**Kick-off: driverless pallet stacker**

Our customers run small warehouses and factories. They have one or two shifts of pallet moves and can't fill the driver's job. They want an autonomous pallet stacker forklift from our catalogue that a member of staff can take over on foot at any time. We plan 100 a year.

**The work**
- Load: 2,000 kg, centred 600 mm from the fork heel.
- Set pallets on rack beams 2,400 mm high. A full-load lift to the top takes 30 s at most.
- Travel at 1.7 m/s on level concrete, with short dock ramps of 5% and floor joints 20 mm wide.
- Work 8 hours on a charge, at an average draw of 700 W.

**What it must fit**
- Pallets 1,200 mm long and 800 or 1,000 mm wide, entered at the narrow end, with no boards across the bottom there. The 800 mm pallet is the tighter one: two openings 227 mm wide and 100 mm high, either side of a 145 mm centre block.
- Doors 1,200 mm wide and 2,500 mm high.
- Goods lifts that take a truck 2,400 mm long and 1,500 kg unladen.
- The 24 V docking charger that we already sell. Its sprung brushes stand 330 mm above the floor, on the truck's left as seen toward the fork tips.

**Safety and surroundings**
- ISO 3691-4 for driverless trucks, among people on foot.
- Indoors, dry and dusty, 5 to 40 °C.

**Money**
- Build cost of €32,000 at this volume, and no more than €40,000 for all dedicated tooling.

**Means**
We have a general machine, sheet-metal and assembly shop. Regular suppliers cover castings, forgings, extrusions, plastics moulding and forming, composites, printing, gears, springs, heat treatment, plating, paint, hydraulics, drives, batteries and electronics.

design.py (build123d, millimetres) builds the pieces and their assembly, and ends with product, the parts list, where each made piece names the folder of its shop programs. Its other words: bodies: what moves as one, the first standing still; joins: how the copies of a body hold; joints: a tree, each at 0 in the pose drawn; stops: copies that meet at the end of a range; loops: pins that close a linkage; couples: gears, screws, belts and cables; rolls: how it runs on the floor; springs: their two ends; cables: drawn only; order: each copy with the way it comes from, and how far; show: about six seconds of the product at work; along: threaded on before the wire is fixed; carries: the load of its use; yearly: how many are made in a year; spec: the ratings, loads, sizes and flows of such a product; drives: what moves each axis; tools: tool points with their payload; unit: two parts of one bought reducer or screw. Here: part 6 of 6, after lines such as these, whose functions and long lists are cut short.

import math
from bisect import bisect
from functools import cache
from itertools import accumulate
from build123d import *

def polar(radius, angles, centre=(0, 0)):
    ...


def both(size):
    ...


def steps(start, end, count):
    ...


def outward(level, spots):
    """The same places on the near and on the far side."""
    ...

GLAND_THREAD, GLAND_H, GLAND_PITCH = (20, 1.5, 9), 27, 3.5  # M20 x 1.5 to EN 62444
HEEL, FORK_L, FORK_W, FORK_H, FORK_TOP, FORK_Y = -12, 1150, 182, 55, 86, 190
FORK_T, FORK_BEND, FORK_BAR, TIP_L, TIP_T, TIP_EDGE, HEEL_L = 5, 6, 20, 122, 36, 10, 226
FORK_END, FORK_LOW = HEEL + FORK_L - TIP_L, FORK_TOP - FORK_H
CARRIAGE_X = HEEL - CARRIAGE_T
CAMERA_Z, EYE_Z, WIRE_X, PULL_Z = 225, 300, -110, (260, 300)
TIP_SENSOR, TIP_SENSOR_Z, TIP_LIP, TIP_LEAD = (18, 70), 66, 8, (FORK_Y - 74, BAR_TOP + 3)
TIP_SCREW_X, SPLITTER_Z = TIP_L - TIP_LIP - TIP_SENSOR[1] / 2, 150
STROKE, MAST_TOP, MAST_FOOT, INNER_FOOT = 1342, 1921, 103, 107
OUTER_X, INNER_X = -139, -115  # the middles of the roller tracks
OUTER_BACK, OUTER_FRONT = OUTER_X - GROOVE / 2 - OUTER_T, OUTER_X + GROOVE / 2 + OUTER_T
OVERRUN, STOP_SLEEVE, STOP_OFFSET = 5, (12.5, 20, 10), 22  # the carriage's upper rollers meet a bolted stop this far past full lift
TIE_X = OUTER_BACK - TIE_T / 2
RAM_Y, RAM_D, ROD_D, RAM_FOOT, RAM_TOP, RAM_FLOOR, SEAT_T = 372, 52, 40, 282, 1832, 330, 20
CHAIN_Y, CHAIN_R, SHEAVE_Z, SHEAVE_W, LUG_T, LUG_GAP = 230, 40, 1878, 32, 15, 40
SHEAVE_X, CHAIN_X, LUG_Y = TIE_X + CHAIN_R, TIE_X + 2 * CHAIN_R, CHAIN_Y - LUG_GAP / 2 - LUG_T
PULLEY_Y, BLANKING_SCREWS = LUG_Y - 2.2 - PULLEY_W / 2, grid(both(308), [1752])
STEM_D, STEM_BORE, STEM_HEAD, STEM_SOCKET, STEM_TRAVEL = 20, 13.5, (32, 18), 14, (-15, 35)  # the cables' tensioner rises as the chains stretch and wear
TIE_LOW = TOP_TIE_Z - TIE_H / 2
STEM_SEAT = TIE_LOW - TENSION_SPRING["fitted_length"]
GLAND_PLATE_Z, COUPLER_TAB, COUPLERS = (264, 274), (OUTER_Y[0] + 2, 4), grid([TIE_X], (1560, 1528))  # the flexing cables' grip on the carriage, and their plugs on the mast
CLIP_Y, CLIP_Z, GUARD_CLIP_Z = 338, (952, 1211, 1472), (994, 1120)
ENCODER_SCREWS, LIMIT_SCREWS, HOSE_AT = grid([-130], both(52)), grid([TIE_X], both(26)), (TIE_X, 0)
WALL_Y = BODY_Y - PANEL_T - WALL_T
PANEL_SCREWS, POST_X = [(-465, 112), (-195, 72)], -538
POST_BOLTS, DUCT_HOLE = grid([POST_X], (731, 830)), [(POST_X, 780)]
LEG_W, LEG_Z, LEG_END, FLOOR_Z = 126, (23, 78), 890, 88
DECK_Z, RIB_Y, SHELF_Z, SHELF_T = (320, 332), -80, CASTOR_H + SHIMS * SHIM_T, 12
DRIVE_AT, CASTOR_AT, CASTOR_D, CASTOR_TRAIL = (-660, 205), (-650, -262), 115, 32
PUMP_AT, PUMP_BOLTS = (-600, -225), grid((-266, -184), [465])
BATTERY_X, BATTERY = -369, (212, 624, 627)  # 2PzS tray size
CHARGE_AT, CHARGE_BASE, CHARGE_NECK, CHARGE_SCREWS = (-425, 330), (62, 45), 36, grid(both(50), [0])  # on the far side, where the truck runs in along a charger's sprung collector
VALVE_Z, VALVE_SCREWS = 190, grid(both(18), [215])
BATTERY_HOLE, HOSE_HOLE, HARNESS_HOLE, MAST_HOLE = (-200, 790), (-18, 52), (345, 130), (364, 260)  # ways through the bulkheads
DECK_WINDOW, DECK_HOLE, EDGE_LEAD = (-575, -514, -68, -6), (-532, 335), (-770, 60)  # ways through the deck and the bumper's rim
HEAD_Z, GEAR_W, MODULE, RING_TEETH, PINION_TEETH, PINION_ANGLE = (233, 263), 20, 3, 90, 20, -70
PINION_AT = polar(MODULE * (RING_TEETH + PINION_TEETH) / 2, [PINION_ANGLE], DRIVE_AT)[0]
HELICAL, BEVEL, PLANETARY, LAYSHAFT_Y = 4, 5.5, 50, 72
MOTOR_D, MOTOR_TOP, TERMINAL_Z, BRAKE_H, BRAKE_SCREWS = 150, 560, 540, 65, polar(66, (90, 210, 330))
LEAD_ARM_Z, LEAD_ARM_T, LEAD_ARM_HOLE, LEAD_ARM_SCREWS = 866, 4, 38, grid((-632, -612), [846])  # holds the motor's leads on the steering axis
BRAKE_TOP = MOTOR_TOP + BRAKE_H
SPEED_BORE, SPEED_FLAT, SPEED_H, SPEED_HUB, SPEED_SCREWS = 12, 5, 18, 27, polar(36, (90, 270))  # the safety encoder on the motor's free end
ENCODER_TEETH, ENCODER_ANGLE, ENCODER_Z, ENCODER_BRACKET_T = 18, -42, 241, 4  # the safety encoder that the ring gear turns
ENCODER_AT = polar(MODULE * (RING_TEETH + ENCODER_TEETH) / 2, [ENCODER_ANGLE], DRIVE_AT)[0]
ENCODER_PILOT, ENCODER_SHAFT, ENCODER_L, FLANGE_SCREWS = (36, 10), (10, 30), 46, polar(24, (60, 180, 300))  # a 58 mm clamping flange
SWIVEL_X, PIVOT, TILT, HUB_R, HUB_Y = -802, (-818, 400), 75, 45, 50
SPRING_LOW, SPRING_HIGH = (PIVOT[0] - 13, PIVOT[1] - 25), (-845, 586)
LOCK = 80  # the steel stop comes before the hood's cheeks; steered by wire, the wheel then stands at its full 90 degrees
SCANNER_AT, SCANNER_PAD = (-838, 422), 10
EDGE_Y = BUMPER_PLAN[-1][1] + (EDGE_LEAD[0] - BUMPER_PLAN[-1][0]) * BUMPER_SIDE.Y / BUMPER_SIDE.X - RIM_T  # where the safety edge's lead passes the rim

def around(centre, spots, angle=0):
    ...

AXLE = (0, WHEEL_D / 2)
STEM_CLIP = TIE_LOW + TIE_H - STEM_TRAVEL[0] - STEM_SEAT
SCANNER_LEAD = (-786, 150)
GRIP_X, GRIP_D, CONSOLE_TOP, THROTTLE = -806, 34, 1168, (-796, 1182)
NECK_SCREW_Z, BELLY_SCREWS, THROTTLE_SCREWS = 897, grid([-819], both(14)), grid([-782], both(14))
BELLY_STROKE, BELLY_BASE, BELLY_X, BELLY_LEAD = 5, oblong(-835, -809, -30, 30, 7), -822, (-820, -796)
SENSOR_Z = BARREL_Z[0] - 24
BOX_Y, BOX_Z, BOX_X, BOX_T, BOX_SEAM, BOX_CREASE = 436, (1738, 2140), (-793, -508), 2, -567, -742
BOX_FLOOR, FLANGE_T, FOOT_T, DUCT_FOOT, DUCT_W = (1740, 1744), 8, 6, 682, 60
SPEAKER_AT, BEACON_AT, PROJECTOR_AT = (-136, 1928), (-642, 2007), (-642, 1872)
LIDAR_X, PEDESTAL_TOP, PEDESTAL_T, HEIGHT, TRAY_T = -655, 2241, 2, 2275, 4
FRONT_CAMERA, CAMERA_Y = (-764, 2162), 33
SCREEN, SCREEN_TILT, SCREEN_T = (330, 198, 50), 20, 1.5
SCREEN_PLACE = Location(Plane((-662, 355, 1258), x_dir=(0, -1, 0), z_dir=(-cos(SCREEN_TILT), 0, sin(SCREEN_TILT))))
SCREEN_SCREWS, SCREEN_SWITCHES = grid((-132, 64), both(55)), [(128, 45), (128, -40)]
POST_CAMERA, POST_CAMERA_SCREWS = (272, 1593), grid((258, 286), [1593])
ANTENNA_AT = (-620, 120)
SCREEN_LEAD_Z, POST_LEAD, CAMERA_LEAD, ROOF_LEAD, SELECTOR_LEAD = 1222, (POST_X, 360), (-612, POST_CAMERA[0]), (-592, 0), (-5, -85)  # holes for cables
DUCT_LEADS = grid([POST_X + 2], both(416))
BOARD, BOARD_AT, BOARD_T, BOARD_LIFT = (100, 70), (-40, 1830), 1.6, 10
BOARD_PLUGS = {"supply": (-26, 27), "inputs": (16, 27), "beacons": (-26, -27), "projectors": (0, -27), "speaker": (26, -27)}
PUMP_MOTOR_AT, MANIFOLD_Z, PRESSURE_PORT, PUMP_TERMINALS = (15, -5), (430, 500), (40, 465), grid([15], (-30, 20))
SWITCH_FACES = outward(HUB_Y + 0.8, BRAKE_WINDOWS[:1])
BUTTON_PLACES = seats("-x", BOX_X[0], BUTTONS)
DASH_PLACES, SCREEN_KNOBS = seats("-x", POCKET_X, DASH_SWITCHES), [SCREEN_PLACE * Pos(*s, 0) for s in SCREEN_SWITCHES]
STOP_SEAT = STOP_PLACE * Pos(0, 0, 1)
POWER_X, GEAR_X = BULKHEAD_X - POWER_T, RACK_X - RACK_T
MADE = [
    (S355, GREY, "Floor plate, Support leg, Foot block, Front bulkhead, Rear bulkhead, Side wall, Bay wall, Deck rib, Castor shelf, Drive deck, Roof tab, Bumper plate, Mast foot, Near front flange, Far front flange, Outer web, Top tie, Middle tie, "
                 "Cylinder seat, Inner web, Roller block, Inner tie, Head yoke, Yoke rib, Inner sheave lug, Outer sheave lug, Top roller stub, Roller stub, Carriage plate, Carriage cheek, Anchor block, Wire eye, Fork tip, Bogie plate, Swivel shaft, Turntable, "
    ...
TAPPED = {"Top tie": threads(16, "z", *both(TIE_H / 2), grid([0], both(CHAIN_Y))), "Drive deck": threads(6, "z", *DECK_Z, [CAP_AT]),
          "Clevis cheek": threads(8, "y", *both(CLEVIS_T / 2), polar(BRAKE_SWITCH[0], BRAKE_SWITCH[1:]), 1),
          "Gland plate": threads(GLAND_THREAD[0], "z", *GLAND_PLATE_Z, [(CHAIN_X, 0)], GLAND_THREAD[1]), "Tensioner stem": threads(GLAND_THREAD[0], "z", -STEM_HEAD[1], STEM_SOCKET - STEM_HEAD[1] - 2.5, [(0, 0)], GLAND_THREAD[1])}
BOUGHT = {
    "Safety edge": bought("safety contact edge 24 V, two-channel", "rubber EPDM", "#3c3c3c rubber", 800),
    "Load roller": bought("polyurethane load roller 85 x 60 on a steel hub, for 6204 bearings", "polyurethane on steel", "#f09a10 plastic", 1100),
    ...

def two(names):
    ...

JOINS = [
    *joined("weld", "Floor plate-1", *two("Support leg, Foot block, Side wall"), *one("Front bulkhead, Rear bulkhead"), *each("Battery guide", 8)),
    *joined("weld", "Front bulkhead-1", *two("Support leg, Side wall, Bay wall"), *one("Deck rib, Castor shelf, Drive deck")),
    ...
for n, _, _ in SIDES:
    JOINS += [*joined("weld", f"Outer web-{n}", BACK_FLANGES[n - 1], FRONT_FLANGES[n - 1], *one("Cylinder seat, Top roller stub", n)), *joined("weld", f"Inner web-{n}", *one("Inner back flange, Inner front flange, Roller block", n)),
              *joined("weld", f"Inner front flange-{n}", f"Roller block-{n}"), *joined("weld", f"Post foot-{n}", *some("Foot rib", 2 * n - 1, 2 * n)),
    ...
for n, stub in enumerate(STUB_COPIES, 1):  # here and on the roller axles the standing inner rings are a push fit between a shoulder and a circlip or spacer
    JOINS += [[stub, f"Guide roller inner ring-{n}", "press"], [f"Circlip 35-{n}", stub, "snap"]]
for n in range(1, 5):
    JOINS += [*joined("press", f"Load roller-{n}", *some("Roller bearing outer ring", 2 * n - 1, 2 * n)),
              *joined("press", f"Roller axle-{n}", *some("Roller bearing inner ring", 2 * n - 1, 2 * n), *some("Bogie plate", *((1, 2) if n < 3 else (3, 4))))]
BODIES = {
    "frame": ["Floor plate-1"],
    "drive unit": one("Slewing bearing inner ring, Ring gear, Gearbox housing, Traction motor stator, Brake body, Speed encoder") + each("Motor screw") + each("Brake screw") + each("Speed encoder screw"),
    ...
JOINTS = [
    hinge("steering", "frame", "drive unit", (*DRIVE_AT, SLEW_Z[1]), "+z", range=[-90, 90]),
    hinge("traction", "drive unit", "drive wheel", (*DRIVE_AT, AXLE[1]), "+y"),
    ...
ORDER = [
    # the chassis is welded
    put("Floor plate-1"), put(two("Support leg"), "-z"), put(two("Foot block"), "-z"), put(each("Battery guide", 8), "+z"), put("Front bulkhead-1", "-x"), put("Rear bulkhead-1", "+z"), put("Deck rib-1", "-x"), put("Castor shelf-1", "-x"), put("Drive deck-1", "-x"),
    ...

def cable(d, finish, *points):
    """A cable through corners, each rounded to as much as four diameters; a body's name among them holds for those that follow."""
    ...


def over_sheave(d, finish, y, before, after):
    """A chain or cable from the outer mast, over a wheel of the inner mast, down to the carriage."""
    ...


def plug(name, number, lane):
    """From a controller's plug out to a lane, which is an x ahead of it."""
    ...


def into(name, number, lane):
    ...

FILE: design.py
def board_plug(name, lane):
    u, v = BOARD_PLUGS[name]
    return [(x, BOARD_AT[0] - u, BOARD_AT[1] + v) for x in (lane, GEAR_X - BOARD_LIFT - BOARD_T)]


def link(d, finish, start, end, lane):
    return cable(d, finish, *plug(*start, lane), *into(*end, lane))


def behind(place, *depths, at=(0, 0)):
    return [tuple((place * Pos(*at, -deep)).position) for deep in depths]


def spliced(*runs):
    """One cable that hangs free from each run to the next."""
    return {**runs[0], "through": [point for run in runs for point in run["through"]]}


def near_riser(x, y, name, number, lane):
    """Up through the deck's window and past the contactor, then along between the two rows of gear."""
    return [(x, y, 580), (lane, -22, 604), (lane, -22, 724), (lane, 100, 724), *into(name, number, lane)]


def far_riser(dx, dy, lane):
    """Up through the deck's far hole, outside the circle that the motor's leads sweep."""
    x, y = DECK_HOLE[0] + dx, DECK_HOLE[1] + dy
    return [(x, y, 590), (lane, y + 10, 590), (lane, y + 10, 664)]


def mast_harness(dy, dz, lane):
    """Down from the power gear, and along the side wall, clear of the battery's ear, through the rear bulkhead."""
    x, y, low, high = DECK_HOLE[0] + dz, MAST_HOLE[0] + dy, HARNESS_HOLE[1] + dz, MAST_HOLE[1] + dz
    return [*far_riser(dz, dy + 4, lane)[::-1], (x, DECK_HOLE[1] + dy + 4, 250), (x, HARNESS_HOLE[0] + dy, low), (-470, HARNESS_HOLE[0] + dy, low), (-435, y, low), (-390, y, low), (-320, y, high)]


def steered_lead(d, finish, start, lane, dx, dy, end):
    """Up from its plug and over the top, through the lead arm's grommet, and freely down the steering axis to the drive unit."""
    x, y, top = DRIVE_X + dx, DRIVE_Y + dy, LEAD_ARM_Z + 42 - dx
    rise = plug(*start, lane)
    return spliced(cable(d, finish, *rise, (lane, rise[1][1], 802), (lane, y, 860), (lane, y, top), (x, y, top), (x, y, LEAD_ARM_Z - 6)), cable(d, finish, "drive unit", (x, y, PHASE_Z + 44), *end))


def up_mast(dy, dz, lane, top):
    """With the mast's harness, then past the middle tie and up through the far rail's clips, to which it is tied."""
    x, y, clipped = OUTER_BACK - 8 - 0.75 * dz, MAST_HOLE[0] + dy, CLIP_Y + 10 + 0.75 * dy
    return [*mast_harness(dy, dz, lane), (x, y, MAST_HOLE[1] + dz), (x, y, 860), (x, clipped, 920), (x, clipped, top)]


def to_coupler(n):
    x, z = COUPLERS[n]
    return [(x, CLIP_Y + 16, z), (x, COUPLER_TAB[0] + 26, z)]


def flexing(finish, n, *end):
    """From a coupler, round a slack loop, through the tensioner's gland, over the pulley, and through the carriage's gland."""
    (x, z), y, loop = COUPLERS[n], PULLEY_Y + (-1) ** (n + 1) * GLAND_PITCH, (245 + 10 * n, 1465 + 10 * n)
    before = [(x, COUPLER_TAB[0] - 18, z), (x, loop[0], z), (x, *loop), (x, y, loop[1]), "cable tensioner", (x, y, STEM_SEAT - STEM_HEAD[1] - GLAND_H - 10), (x, y, STEM_SEAT + STEM_CLIP + 5)]
    return over_sheave(5, finish, y, before, [(CHAIN_X, y, 440), (CHAIN_X, y, end[0][2]), *end])


def tiller_lead(d, finish, start, dy, at, *end):
    """Down the console and the arm, ahead of the pivot pin, and through the swivel shaft's bore, in which it lies at that spot."""
    x, y = SWIVEL_X + at[0], at[1]
    return spliced(cable(d, finish, "tiller", *start, (-824, dy, 1055), (-824, dy, 995), (-829, dy, 965), (-833, dy, 700), (-833, dy - 17, 630), (-833, dy - 17, 490), (-842, dy - 17, 445)),
                   cable(d, finish, "tiller swivel", (-826, dy - 12, 374), (x, y, 374), (x, y, 300), "frame", (x, y, 190 + dy), *end))


def brake_lead(face, *end):
    """From a tiller brake switch, through the cheek's notch and down the swivel shaft's bore."""
    x, y, z = (face * Pos(0, 0, 16)).position
    bore = (SWIVEL_X + 2.2, math.copysign(3.4, y))
    return cable(3, SIGNAL, "tiller swivel", (x, y, z - 4), (x, y, 352), (SWIVEL_X, y, 352), (SWIVEL_X, y / 3, 352), (*bore, 360), (*bore, 300), "frame", (*bore, 200), *end)


def tip_lead(side):
    """From a fork tip's sensor, over the inner bar and through the carriage plate to the splitter."""
    y, z, lane = side * TIP_LEAD[0], TIP_LEAD[1], CARRIAGE_X - 13
    return cable(4, SIGNAL, "carriage", *[(x, side * FORK_Y, TIP_SENSOR_Z) for x in (FORK_END + TIP_L - TIP_LIP - TIP_SENSOR[1], FORK_END - 20)], (FORK_END - 60, y + side * 30, z), (FORK_END - 90, y, z),
                 (lane, y, z), (lane, y, SPLITTER_Z), (lane, side * 30, SPLITTER_Z))


def up_duct(side, x, inset=0):
    """From the drive bay through the wall, and up the duct into the box."""
    y, z, top = side * (427 - inset), DUCT_HOLE[0][1] + inset, side * (DUCT_LEADS[1][1] - inset)
    return [(x, side * 340, z), (x, y, z), (x, y, 900), (x, top, 980), (x, top, 1790), (-680, side * 400, 1790)]


RED, LEAD, SIGNAL, DATA, HOSE = "red rubber", "black rubber", "dark grey plastic", "green plastic", "black rubber"
BATTERY_TOP, DRIVE_X, DRIVE_Y = FLOOR_Z + BATTERY[2] + 28, *DRIVE_AT
STEER_PLUG = [(*polar(r, [PINION_ANGLE], PINION_AT)[0], DECK_Z[1] + 205) for r in (44, 78)]
PHASE_Z = BRAKE_TOP + SPEED_HUB + 10

# Rails. Battery 24 V 270 Ah -> fuse 425 A -> main contactor 400 A -> traction and pump controllers, on 70 mm2: 270 A rated together, 600 A for seconds. Fuse 50 A -> steering controller, on 6 mm2.
#   Charging contacts -> the battery's fused charge port, 150 A, on 35 mm2; its relay leaves them dead away from the charger. The battery reports over CAN.
#   Fuse 30 A -> junction box, 15 A -> safety module, and far duct -> converter, 24 V 8 A, isolated -> terminal rail -> computer, safety controller, switch, radio and signal board.
# Traction controller, 350 A: the motor's three phases, and one lead for its encoder and thermistor. Pump controller, 250 A: pump motor and lowering valve.
#   The leads to the drive unit are made for a twist of 360 degrees a metre; 90 degrees of steering spread over the 0.37 m from the lead arm to the motor.
# Steering controller, 60 A: steering motor and its absolute encoder. Junction box: horn, tiller angle, dash switches, and the throttle unit's 24 V.
# CAN, one line with 120 ohms at each end: navigation computer - near duct - junction box - steering, traction and pump controllers - battery. The throttle unit, with its lift and lower keys, is a 2 m stub at the junction box; 250 kbit/s.
#   It carries the travel, steer and lift commands of the computer or the tiller, and brings back odometry and steering angle. The computer has the fork height from the safety controller, over Ethernet.
#   Lowering stops when the fork height doesn't fall with the valve open, so that the chains don't run slack.
# Safety module, on the safety controller's bus through the near duct. Inputs, in two channels: stop button, safety edge, both scanners, belly switch, and the two tiller brake switches, which must agree;
#   also the fork tip sensors and the limit switch (slows the last 40 mm). Driven by hand, a tiller that is fully up or down is a stop.
#   Outputs, each on a lead of its own: the contactor's coil, with its mirror contact read back; safe torque off of all three controllers; the brake, 24 V 2 A.
#   A stop opens all of them, so a welded contactor still leaves the motors dead, the brake closed and the valve shut.
# Motion monitor, on the same bus and 24 V from the safety module: speed and direction from the speed encoder, the wheel's angle from the steering encoder, and fork height from the height encoder.
#   By them the safety controller switches the scanners' fields, and stops the truck above 0.3 m/s forks first (it then needs 0.1 m of the tip sensors' 0.6), with the forks above 0.5 m, or steered past 45 degrees.
# The mode selector and the key switch are inputs of the safety controller. Screen, lidar and cameras take their power over their data cables, from the Ethernet switch or the computer.
# Signal board, 1.5 A: beacons, projectors and speaker. The three push buttons are inputs of the safety controller.
CABLES = [
    *[over_sheave(13, "blackened steel", y, [(TIE_X, y, 1862), (TIE_X, y, 1868)], [(CHAIN_X, y, z) for z in (440, PULL_Z[0] + 156)]) for y in both(CHAIN_Y)],
    cable(15, HOSE, *[(PUMP_AT[0] + PRESSURE_PORT[0], y, z) for y, z in ((PUMP_AT[1] + 75, PRESSURE_PORT[1]), (HOSE_HOLE[0], PRESSURE_PORT[1]), HOSE_HOLE)], (-440, *HOSE_HOLE), (-340, 0, 44), (*HOSE_AT, 44), (*HOSE_AT, VALVE_Z - 50)),
    *[cable(12, "blackened steel", (TIE_X, side * 48, VALVE_Z - 12), (TIE_X, side * RAM_Y, VALVE_Z - 12), (OUTER_X, side * RAM_Y, VALVE_Z - 12), (OUTER_X, side * RAM_Y, RAM_FOOT - 44)) for side in both(1)],
    cable(1, "steel", (WIRE_X, 0, MAST_FOOT + 80), "carriage", (WIRE_X, 0, EYE_Z + 3)),
    # power
    *[cable(15, finish, (-405, y, BATTERY_TOP), (-405, y, BATTERY_HOLE[1]), (-575, y, BATTERY_HOLE[1]), bend, *into(*end, bend[0]))
      for finish, y, bend, end in ((RED, BATTERY_HOLE[0] - 9, (-668, -160, 725), ("Main fuse", 3)), (LEAD, BATTERY_HOLE[0] + 9, (-668, -130, 762), ("Pump controller", 2)))],
    link(15, RED, ("Main fuse", 0), ("Main contactor", 0), -692), link(15, RED, ("Main contactor", 2), ("Traction controller", 4), -648), link(15, RED, ("Main contactor", 3), ("Pump controller", 0), -648),
    link(15, LEAD, ("Pump controller", 2), ("Traction controller", 5), -690),
    *[cable(6, finish, *plug(*start, lane), (lane, 0, z), (lane, 230, z), *into(*end, lane))
      for finish, start, end, lane, z in ((RED, ("Main fuse", 2), ("Steering controller", 0), -618, 700), (RED, ("Main fuse", 1), ("Junction box", 4), -610, 682), (LEAD, ("Pump controller", 2), ("Steering controller", 1), -618, 732))],
    link(6, LEAD, ("Steering controller", 1), ("Junction box", 1), -590),
    *[cable(11, finish, *[(CHARGE_AT[0] + dx, y, z) for y, z in ((WALL_Y - 4, CHARGE_AT[1]), (338, CHARGE_AT[1]), (338, 792), (-179, 792), (-179, BATTERY_TOP))]) for finish, dx in ((RED, -5.6), (LEAD, 5.6))],
    cable(5, DATA, *[(x, BATTERY_HOLE[0], z) for x, z in ((-375, BATTERY_TOP), (-375, 806), (-594, 806))], (-594, -8, 806), *into("Pump controller", 1, -594)),
    # motors, brake and valve
    *[steered_lead(10, "orange rubber", ("Traction controller", k), -603, 0, dy, [(DRIVE_X, DRIVE_Y + dy, PHASE_Z), (DRIVE_X + 88, DRIVE_Y + dy, PHASE_Z), (DRIVE_X + 88, DRIVE_Y + dy, TERMINAL_Z)])
      for k, dy in enumerate(steps(10.5, -10.5, 2))],
    *[steered_lead(5, SIGNAL, start, lane, -9, dy, [(DRIVE_X - 9, DRIVE_Y + dy, PHASE_Z + 30), (DRIVE_X - r, DRIVE_Y + 3 * dy, z + 22), (DRIVE_X - r, DRIVE_Y + 3 * dy, z)])
      for start, lane, dy, r, z in ((("Safety module", 0), -588, 6, 40, BRAKE_TOP), (("Motion monitor", 2), -572, 0, 22, BRAKE_TOP + SPEED_H), (("Traction controller", 3), -588, -6, 40, BRAKE_TOP))],
    *[cable(11, finish, *plug("Pump controller", 4 + k, lane), (lane, -135, 766), (x, y + 45, 766), (x, y, 766), (x, y, 730)) for k, (finish, lane, (x, y)) in enumerate(zip((RED, LEAD), (-626, -612), around(PUMP_AT, PUMP_TERMINALS)))],
    cable(5, SIGNAL, *plug("Pump controller", 3, -636), (-636, -125, 720), (-680, PUMP_AT[1] - 25, 640), (-680, PUMP_AT[1] - 25, 486)),
    cable(8, "orange rubber", *STEER_PLUG, (STEER_PLUG[1][0], STEER_PLUG[1][1], 680), (-590, 20, 716), (-590, 264, 716), *into("Steering controller", 2, -590)),
    # signals in the body
    link(5, SIGNAL, ("Safety module", 3), ("Main contactor", 1), -626), link(5, SIGNAL, ("Safety module", 3), ("Traction controller", 3), -592), link(5, SIGNAL, ("Safety module", 3), ("Pump controller", 1), -604),
    link(5, SIGNAL, ("Safety module", 0), ("Steering controller", 3), -612), link(6, SIGNAL, ("Junction box", 4), ("Safety module", 0), -582), link(5, SIGNAL, ("Junction box", 3), ("Horn", 0), -600),
    link(5, DATA, ("Junction box", 3), ("Steering controller", 3), -582), link(5, DATA, ("Steering controller", 3), ("Traction controller", 3), -626), link(5, DATA, ("Traction controller", 3), ("Pump controller", 1), -598),
    cable(6, DATA, *plug("Motion monitor", 3, -566), (-566, 256, 678), *into("Safety module", 0, -570)),
    cable(5, SIGNAL, (*ENCODER_AT, ENCODER_Z - ENCODER_L), (*ENCODER_AT, 170), (-515, 150, 170), (-515, 300, 170), (DECK_HOLE[0], DECK_HOLE[1] - 8, 230), *far_riser(0, -8, -566)[:2], *into("Motion monitor", 1, -566)),
    cable(6, SIGNAL, *behind(STOP_SEAT, 44, 80), (-622, 132, 850), *into("Safety module", 3, -622)),
    *[cable(5, SIGNAL, *behind(at, 44, 70), (-633, 100, 830 - 7 * k), *into("Junction box", 2, -633)) for k, at in enumerate(DASH_PLACES)],
    # the tiller's leads slacken as the arm comes down; the belly switch also tells the throttle unit to reverse
    cable(4, SIGNAL, "tiller", *[(x, 2, z) for x, z in ((BELLY_LEAD[0], CONSOLE_TOP), (BELLY_LEAD[0], CONSOLE_TOP - 26), (BELLY_LEAD[1], CONSOLE_TOP - 26), (BELLY_LEAD[1], CONSOLE_TOP))]),
    tiller_lead(5, DATA, [(THROTTLE_SCREWS[0][0], 0, z) for z in (CONSOLE_TOP, 1115)], 2.5, (-1.8, 2.4), (-526, -38, 192), *near_riser(-526, -38, "Junction box", 3, -588)),
    tiller_lead(4, SIGNAL, [(BELLY_LEAD[0], -2, z) for z in (CONSOLE_TOP, 1115)], -2.5, (-1.8, -2.4), (-526, -44, 187), *near_riser(-526, -44, "Safety module", 2, -606)),
    *[brake_lead(face, (-520, y, 200), *near_riser(-520, y, "Safety module", 2, lane)) for face, y, lane in zip(SWITCH_FACES, (-50, -46), (-597, -601))],
    cable(5, SIGNAL, (SWIVEL_X + 37, 0, SENSOR_Z + 10), (-720, 0, SENSOR_Z + 10), (-526, -30, 205), *near_riser(-526, -30, "Junction box", 2, -594)),
    *[cable(5, SIGNAL, (SCANNER_AT[0] + 32, side * SCANNER_AT[1], SCANNER_LEAD[1]), (SCANNER_LEAD[0], side * SCANNER_AT[1], SCANNER_LEAD[1]), (SCANNER_LEAD[0], y, SCANNER_LEAD[1]), (x, y, SCANNER_LEAD[1]), *riser)
      for side, x, y, riser in ((-1, -534, -36, near_riser(-534, -36, "Safety module", 1, -613)), (1, DECK_HOLE[0] - 8, DECK_HOLE[1] + 8, [*far_riser(-8, 8, -606), *into("Safety module", 1, -606)]))],
    cable(4, SIGNAL, (EDGE_LEAD[0], EDGE_Y, EDGE_LEAD[1]), (EDGE_LEAD[0], -340, EDGE_LEAD[1]), (EDGE_LEAD[0], -280, 140), (EDGE_LEAD[0], -44, 140), (-534, -44, 140), *near_riser(-534, -44, "Safety module", 2, -619)),
    # the mast
    cable(5, SIGNAL, *plug("Motion monitor", 0, -576), *mast_harness(-4, -4, -576)[1:], (-222, MAST_HOLE[0] - 4, MAST_HOLE[1] - 4), (-222, 290, MAST_HOLE[1] - 4), (-222, 120, 135), (-200, 20, 135), (-160, 20, 135)),
    cable(5, SIGNAL, *plug("Safety module", 1, -583), (-583, 300, 700), *up_mast(4, -4, -583, 1600), (-240, CLIP_Y + 13, 1640), (-240, CLIP_Y + 13, TIE_LOW - 8), (-240, 90, TIE_LOW - 8), (TIE_X, 60, 1650), (TIE_X, 18, 1650)),
    cable(5, SIGNAL, *plug("Safety module", 1, -598), (-598, 300, 700), *up_mast(4, 4, -598, 1500), *to_coupler(0)),
    cable(6, DATA, *plug("Ethernet switch", 1, -672), *up_duct(-1, -532)[::-1], (-590, -340, DUCT_HOLE[0][1]), (-590, -290, 880), (-590, 60, 880), (-576, 100, 800), (-576, 345, 800), *up_mast(-4, 4, -590, 1486), *to_coupler(1)),
    # the two cables that run over the pulley are made for 10 million bends of 7.5 diameters, and are changed between their plugs
    flexing(SIGNAL, 0, (CHAIN_X, PULLEY_Y - GLAND_PITCH - 40, 184), (CARRIAGE_X - 11, 100, 184), (CARRIAGE_X - 11, 0, 184), (CARRIAGE_X - 11, 0, SPLITTER_Z + 15)),
    flexing(DATA, 1, (CHAIN_X + 14, 150, CAMERA_Z), (CHAIN_X + 14, 30, CAMERA_Z), (CARRIAGE_X - 30, 30, CAMERA_Z)),
    *[tip_lead(side) for side in both(1)],
    # up the gantry: power on the far side, data on the near side
    cable(8, LEAD, *plug("Junction box", 0, -615), (-615, 335, DUCT_HOLE[0][1]), *up_duct(1, -534), *into("Converter", 0, -680)),
    cable(8, DATA, *plug("Safety module", 2, -630), (-630, 120, 868), (-630, -180, 868), (-655, -290, 840), (-655, -340, DUCT_HOLE[0][1]), *up_duct(-1, -540), *into("Safety controller", 5, -680)),
    cable(5, DATA, *plug("Junction box", 3, -640), (-640, 262, 740), (-640, 120, 780), (-640, 100, 858), (-640, -180, 858), (-645, -290, 830), (-645, -340, DUCT_HOLE[0][1] + 6), *up_duct(-1, -535, 6), *into("Navigation computer", 5, -680)),
    cable(6, DATA, *behind(SCREEN_PLACE, SCREEN[2], 135, at=(-5, 0)), (*POST_LEAD, 1300), (*POST_LEAD, 1775), (-690, POST_LEAD[1], 1775), *into("Ethernet switch", 0, -690)),
    cable(4, SIGNAL, *[behind(SCREEN_PLACE, 30, at=(x, y - math.copysign(9.5, y)))[0] for x, y in SCREEN_SWITCHES]),
    cable(5, SIGNAL, *[behind(SCREEN_PLACE, deep, at=at)[0] for at, deep in (((SCREEN_SWITCHES[1][0], SCREEN_SWITCHES[1][1] - 9.5), 30), ((SCREEN_SWITCHES[1][0], SELECTOR_LEAD[1]), 30), (SELECTOR_LEAD, 30), (SELECTOR_LEAD, 80))],
          *[(x, POST_LEAD[1], z) for x, z in ((-590, SCREEN_LEAD_Z - 4), (POST_X + 7, SCREEN_LEAD_Z - 4), (POST_X + 7, 1783), (-698, 1783))], *into("Safety controller", 0, -698)),
    cable(4, DATA, (*CAMERA_LEAD, POST_CAMERA[1] + 23), (*CAMERA_LEAD, 1765), (-660, CAMERA_LEAD[1], 1765), *into("Ethernet switch", 0, -660)),
    # in the box
    link(6, LEAD, ("Converter", 1), ("Terminal rail", 9), -610),
    *[link(5, LEAD, ("Terminal rail", k), (name, 1), -655 - 6 * k) for k, name in enumerate(("Radio", "Ethernet switch", "Safety controller", "Navigation computer"))],
    *[link(5, DATA, ("Ethernet switch", 2), (name, 0), lane) for name, lane in (("Radio", -648), ("Safety controller", -660), ("Navigation computer", -686))],
    cable(4, LEAD, (*ANTENNA_AT, BOX_FLOOR[0] + 12), (*ANTENNA_AT, 1772), (-650, ANTENNA_AT[1], 1772), *into("Radio", 2, -650)),
    cable(5, LEAD, *plug("Terminal rail", 8, -600), *board_plug("supply", -600)), cable(5, SIGNAL, *plug("Safety controller", 4, -655), *board_plug("inputs", -655)),
    cable(6, DATA, (LIDAR_X + 44, -4, 2180), (ROOF_LEAD[0], -4, 2180), (ROOF_LEAD[0], -4, 2090), (-696, -4, 2090), *into("Ethernet switch", 1, -696)),
    cable(4, DATA, *[(x, y, FRONT_CAMERA[1]) for x, y in ((-745, 0), (-704, 0), (-704, 52), (ROOF_LEAD[0], 52), (ROOF_LEAD[0], 4))], (ROOF_LEAD[0], 4, 2098), (-704, 4, 2098), *into("Navigation computer", 2, -704)),
    *[cable(4, SIGNAL, *behind(at, 44, 70), *into("Safety controller", 2 + k // 2, -723)) for k, at in enumerate(BUTTON_PLACES)],
    *[cable(4, SIGNAL, *behind(at, 0, 60), (lane, at.position.Y * 0.6, 1780), *board_plug(name, lane))
      for name, lane, centre in (("beacons", -645, BEACON_AT), ("projectors", -636, PROJECTOR_AT)) for at in outward(BOX_Y, [centre])],
    cable(4, SIGNAL, (BOX_X[0], *SPEAKER_AT), (-730, *SPEAKER_AT), *board_plug("speaker", -730)),
]

PAYLOAD, LOAD_CENTRE, TOP_SPEED = 2000, 600, 1700
product = {
    "name": "Autonomous pallet stacker forklift",
    "yearly": 100,
    "pieces": {**{name: {"folder": name.lower().replace(" ", "_"), "material": material, "finish": finish, **({"threads": TAPPED[name]} if name in TAPPED else {})}
                  for material, finish, names in MADE for name in names.split(", ")}, **BOUGHT},
    "bodies": BODIES,
    "joins": JOINS,
    "joints": JOINTS,
    "stops": [{"joint": "tiller tilt", "at": at, "between": ["Tilt stop pin-1", "Clevis cheek-1"]} for at in (0, TILT)]  # and the far cheek alike
    + [{"joint": "tiller swivel", "at": at, "between": ["Turntable-1", "Swivel stop pin-1"]} for at in both(LOCK)]
    + [{"joint": "mast lift", "at": at, "between": ["Lift cylinder rod-1", "Lift cylinder barrel-1"]} for at in (0, STROKE)]
    + [{"joint": "fork lift", "at": STROKE + OVERRUN, "between": ["Guide roller-4", "Carriage stop-1"]}]  # and on the far side alike
    + [{"joint": "cable tensioner", "at": at, "between": [copy, "Top tie-1"]} for at, copy in zip(STEM_TRAVEL, ("Circlip 20-2", "Tensioner stem-1"))]
    + [{"joint": "belly button", "at": at, "between": ["Belly button-1", "Belly switch-1"]} for at in (0, BELLY_STROKE)],
    "springs": [{"copy": "Tensioner spring-1", "from": ["cable tensioner", (TIE_X, PULLEY_Y, STEM_SEAT)], "to": ["frame", (TIE_X, PULLEY_Y, TIE_LOW)]}],
    "loops": [{"between": ["gas spring rod", "tiller swivel"], "at": (SPRING_LOW[0], 0, SPRING_LOW[1]), "axis": (0, 1, 0)}],
    "couples": [
        {"follows": "fork lift", "drive": "mast lift", "ratio": 1, "cable": True},  # by the two leaf chains
        {"follows": "steering pinion", "drive": "steering", "ratio": -RING_TEETH / PINION_TEETH, "between": ["Steering pinion-1", "Ring gear-1"]},
        {"follows": "encoder pinion", "drive": "steering", "ratio": -RING_TEETH / ENCODER_TEETH, "between": ["Encoder pinion-1", "Ring gear-1"]},
        {"follows": "steering rotor", "drive": "steering pinion", "ratio": PLANETARY, "between": ["Steering motor rotor-1", "Steering motor shaft-1"], "unit": True},
        {"follows": "layshaft", "drive": "traction", "ratio": -BEVEL, "between": ["Gearbox layshaft-1", "Gearbox output shaft-1"], "unit": True},
        {"follows": "traction rotor", "drive": "layshaft", "ratio": -HELICAL, "between": ["Gearbox input pinion-1", "Gearbox layshaft-1"], "unit": True},
    ],
    "drives": [
        {"joint": "traction", "by": ["Traction motor stator-1", "Traction motor rotor-1"], "rated": 148, "peak": 450, "speed": round(math.degrees(TOP_SPEED / AXLE[1])), "brake": True},
        {"joint": "steering", "by": ["Steering motor-1", "Steering motor rotor-1"], "rated": 200, "peak": 400, "speed": 60},
        {"joint": "mast lift", "by": ["Lift cylinder barrel-1", "Lift cylinder rod-1"], "rated": 46000, "peak": 50000, "speed": 55, "brake": True},  # both plungers; the brake is the pump's check valve
    ],
    "tools": [{"on": f"Fork shell-{n}", "at": (HEEL + LOAD_CENTRE, y, FORK_TOP), "payload_kg": PAYLOAD / 2} for n, y in enumerate(both(FORK_Y), 1)],
    "rolls": {"along": [1, 0, 0], "wheels": [["traction", "Drive wheel tyre-1"], ["castor wheel", "Castor wheel-1"], *[[f"load roller {n}", f"Load roller-{n}"] for n in range(1, 5)]], "driven_by": "traction"},
    "carries": [{"on": two("Fork shell"), "newtons": round(PAYLOAD * 9.81)}],
    "cables": CABLES,
    "order": ORDER,
    "show": [{"move": {"tiller tilt": 45}, "seconds": 0.4}, {"move": {"steering": 60, "tiller swivel": round(60 * LOCK / 90)}, "seconds": 0.7}, {"move": {"steering": 0, "tiller swivel": 0}, "seconds": 0.6},
             {"move": {"tiller tilt": 0, "traction": 400}, "seconds": 1.2},
             {"move": {"mast lift": STROKE}, "seconds": 2}, {"light": True, "seconds": 0.3}, {"move": {"mast lift": 100}, "seconds": 1.5}, {"move": {"traction": 0}, "seconds": 1}],
    "spec": {"size": [2170, 1040, HEIGHT], "grams": 1300000, "volts": 24, "watts": 700, "run_hours": 8},
}
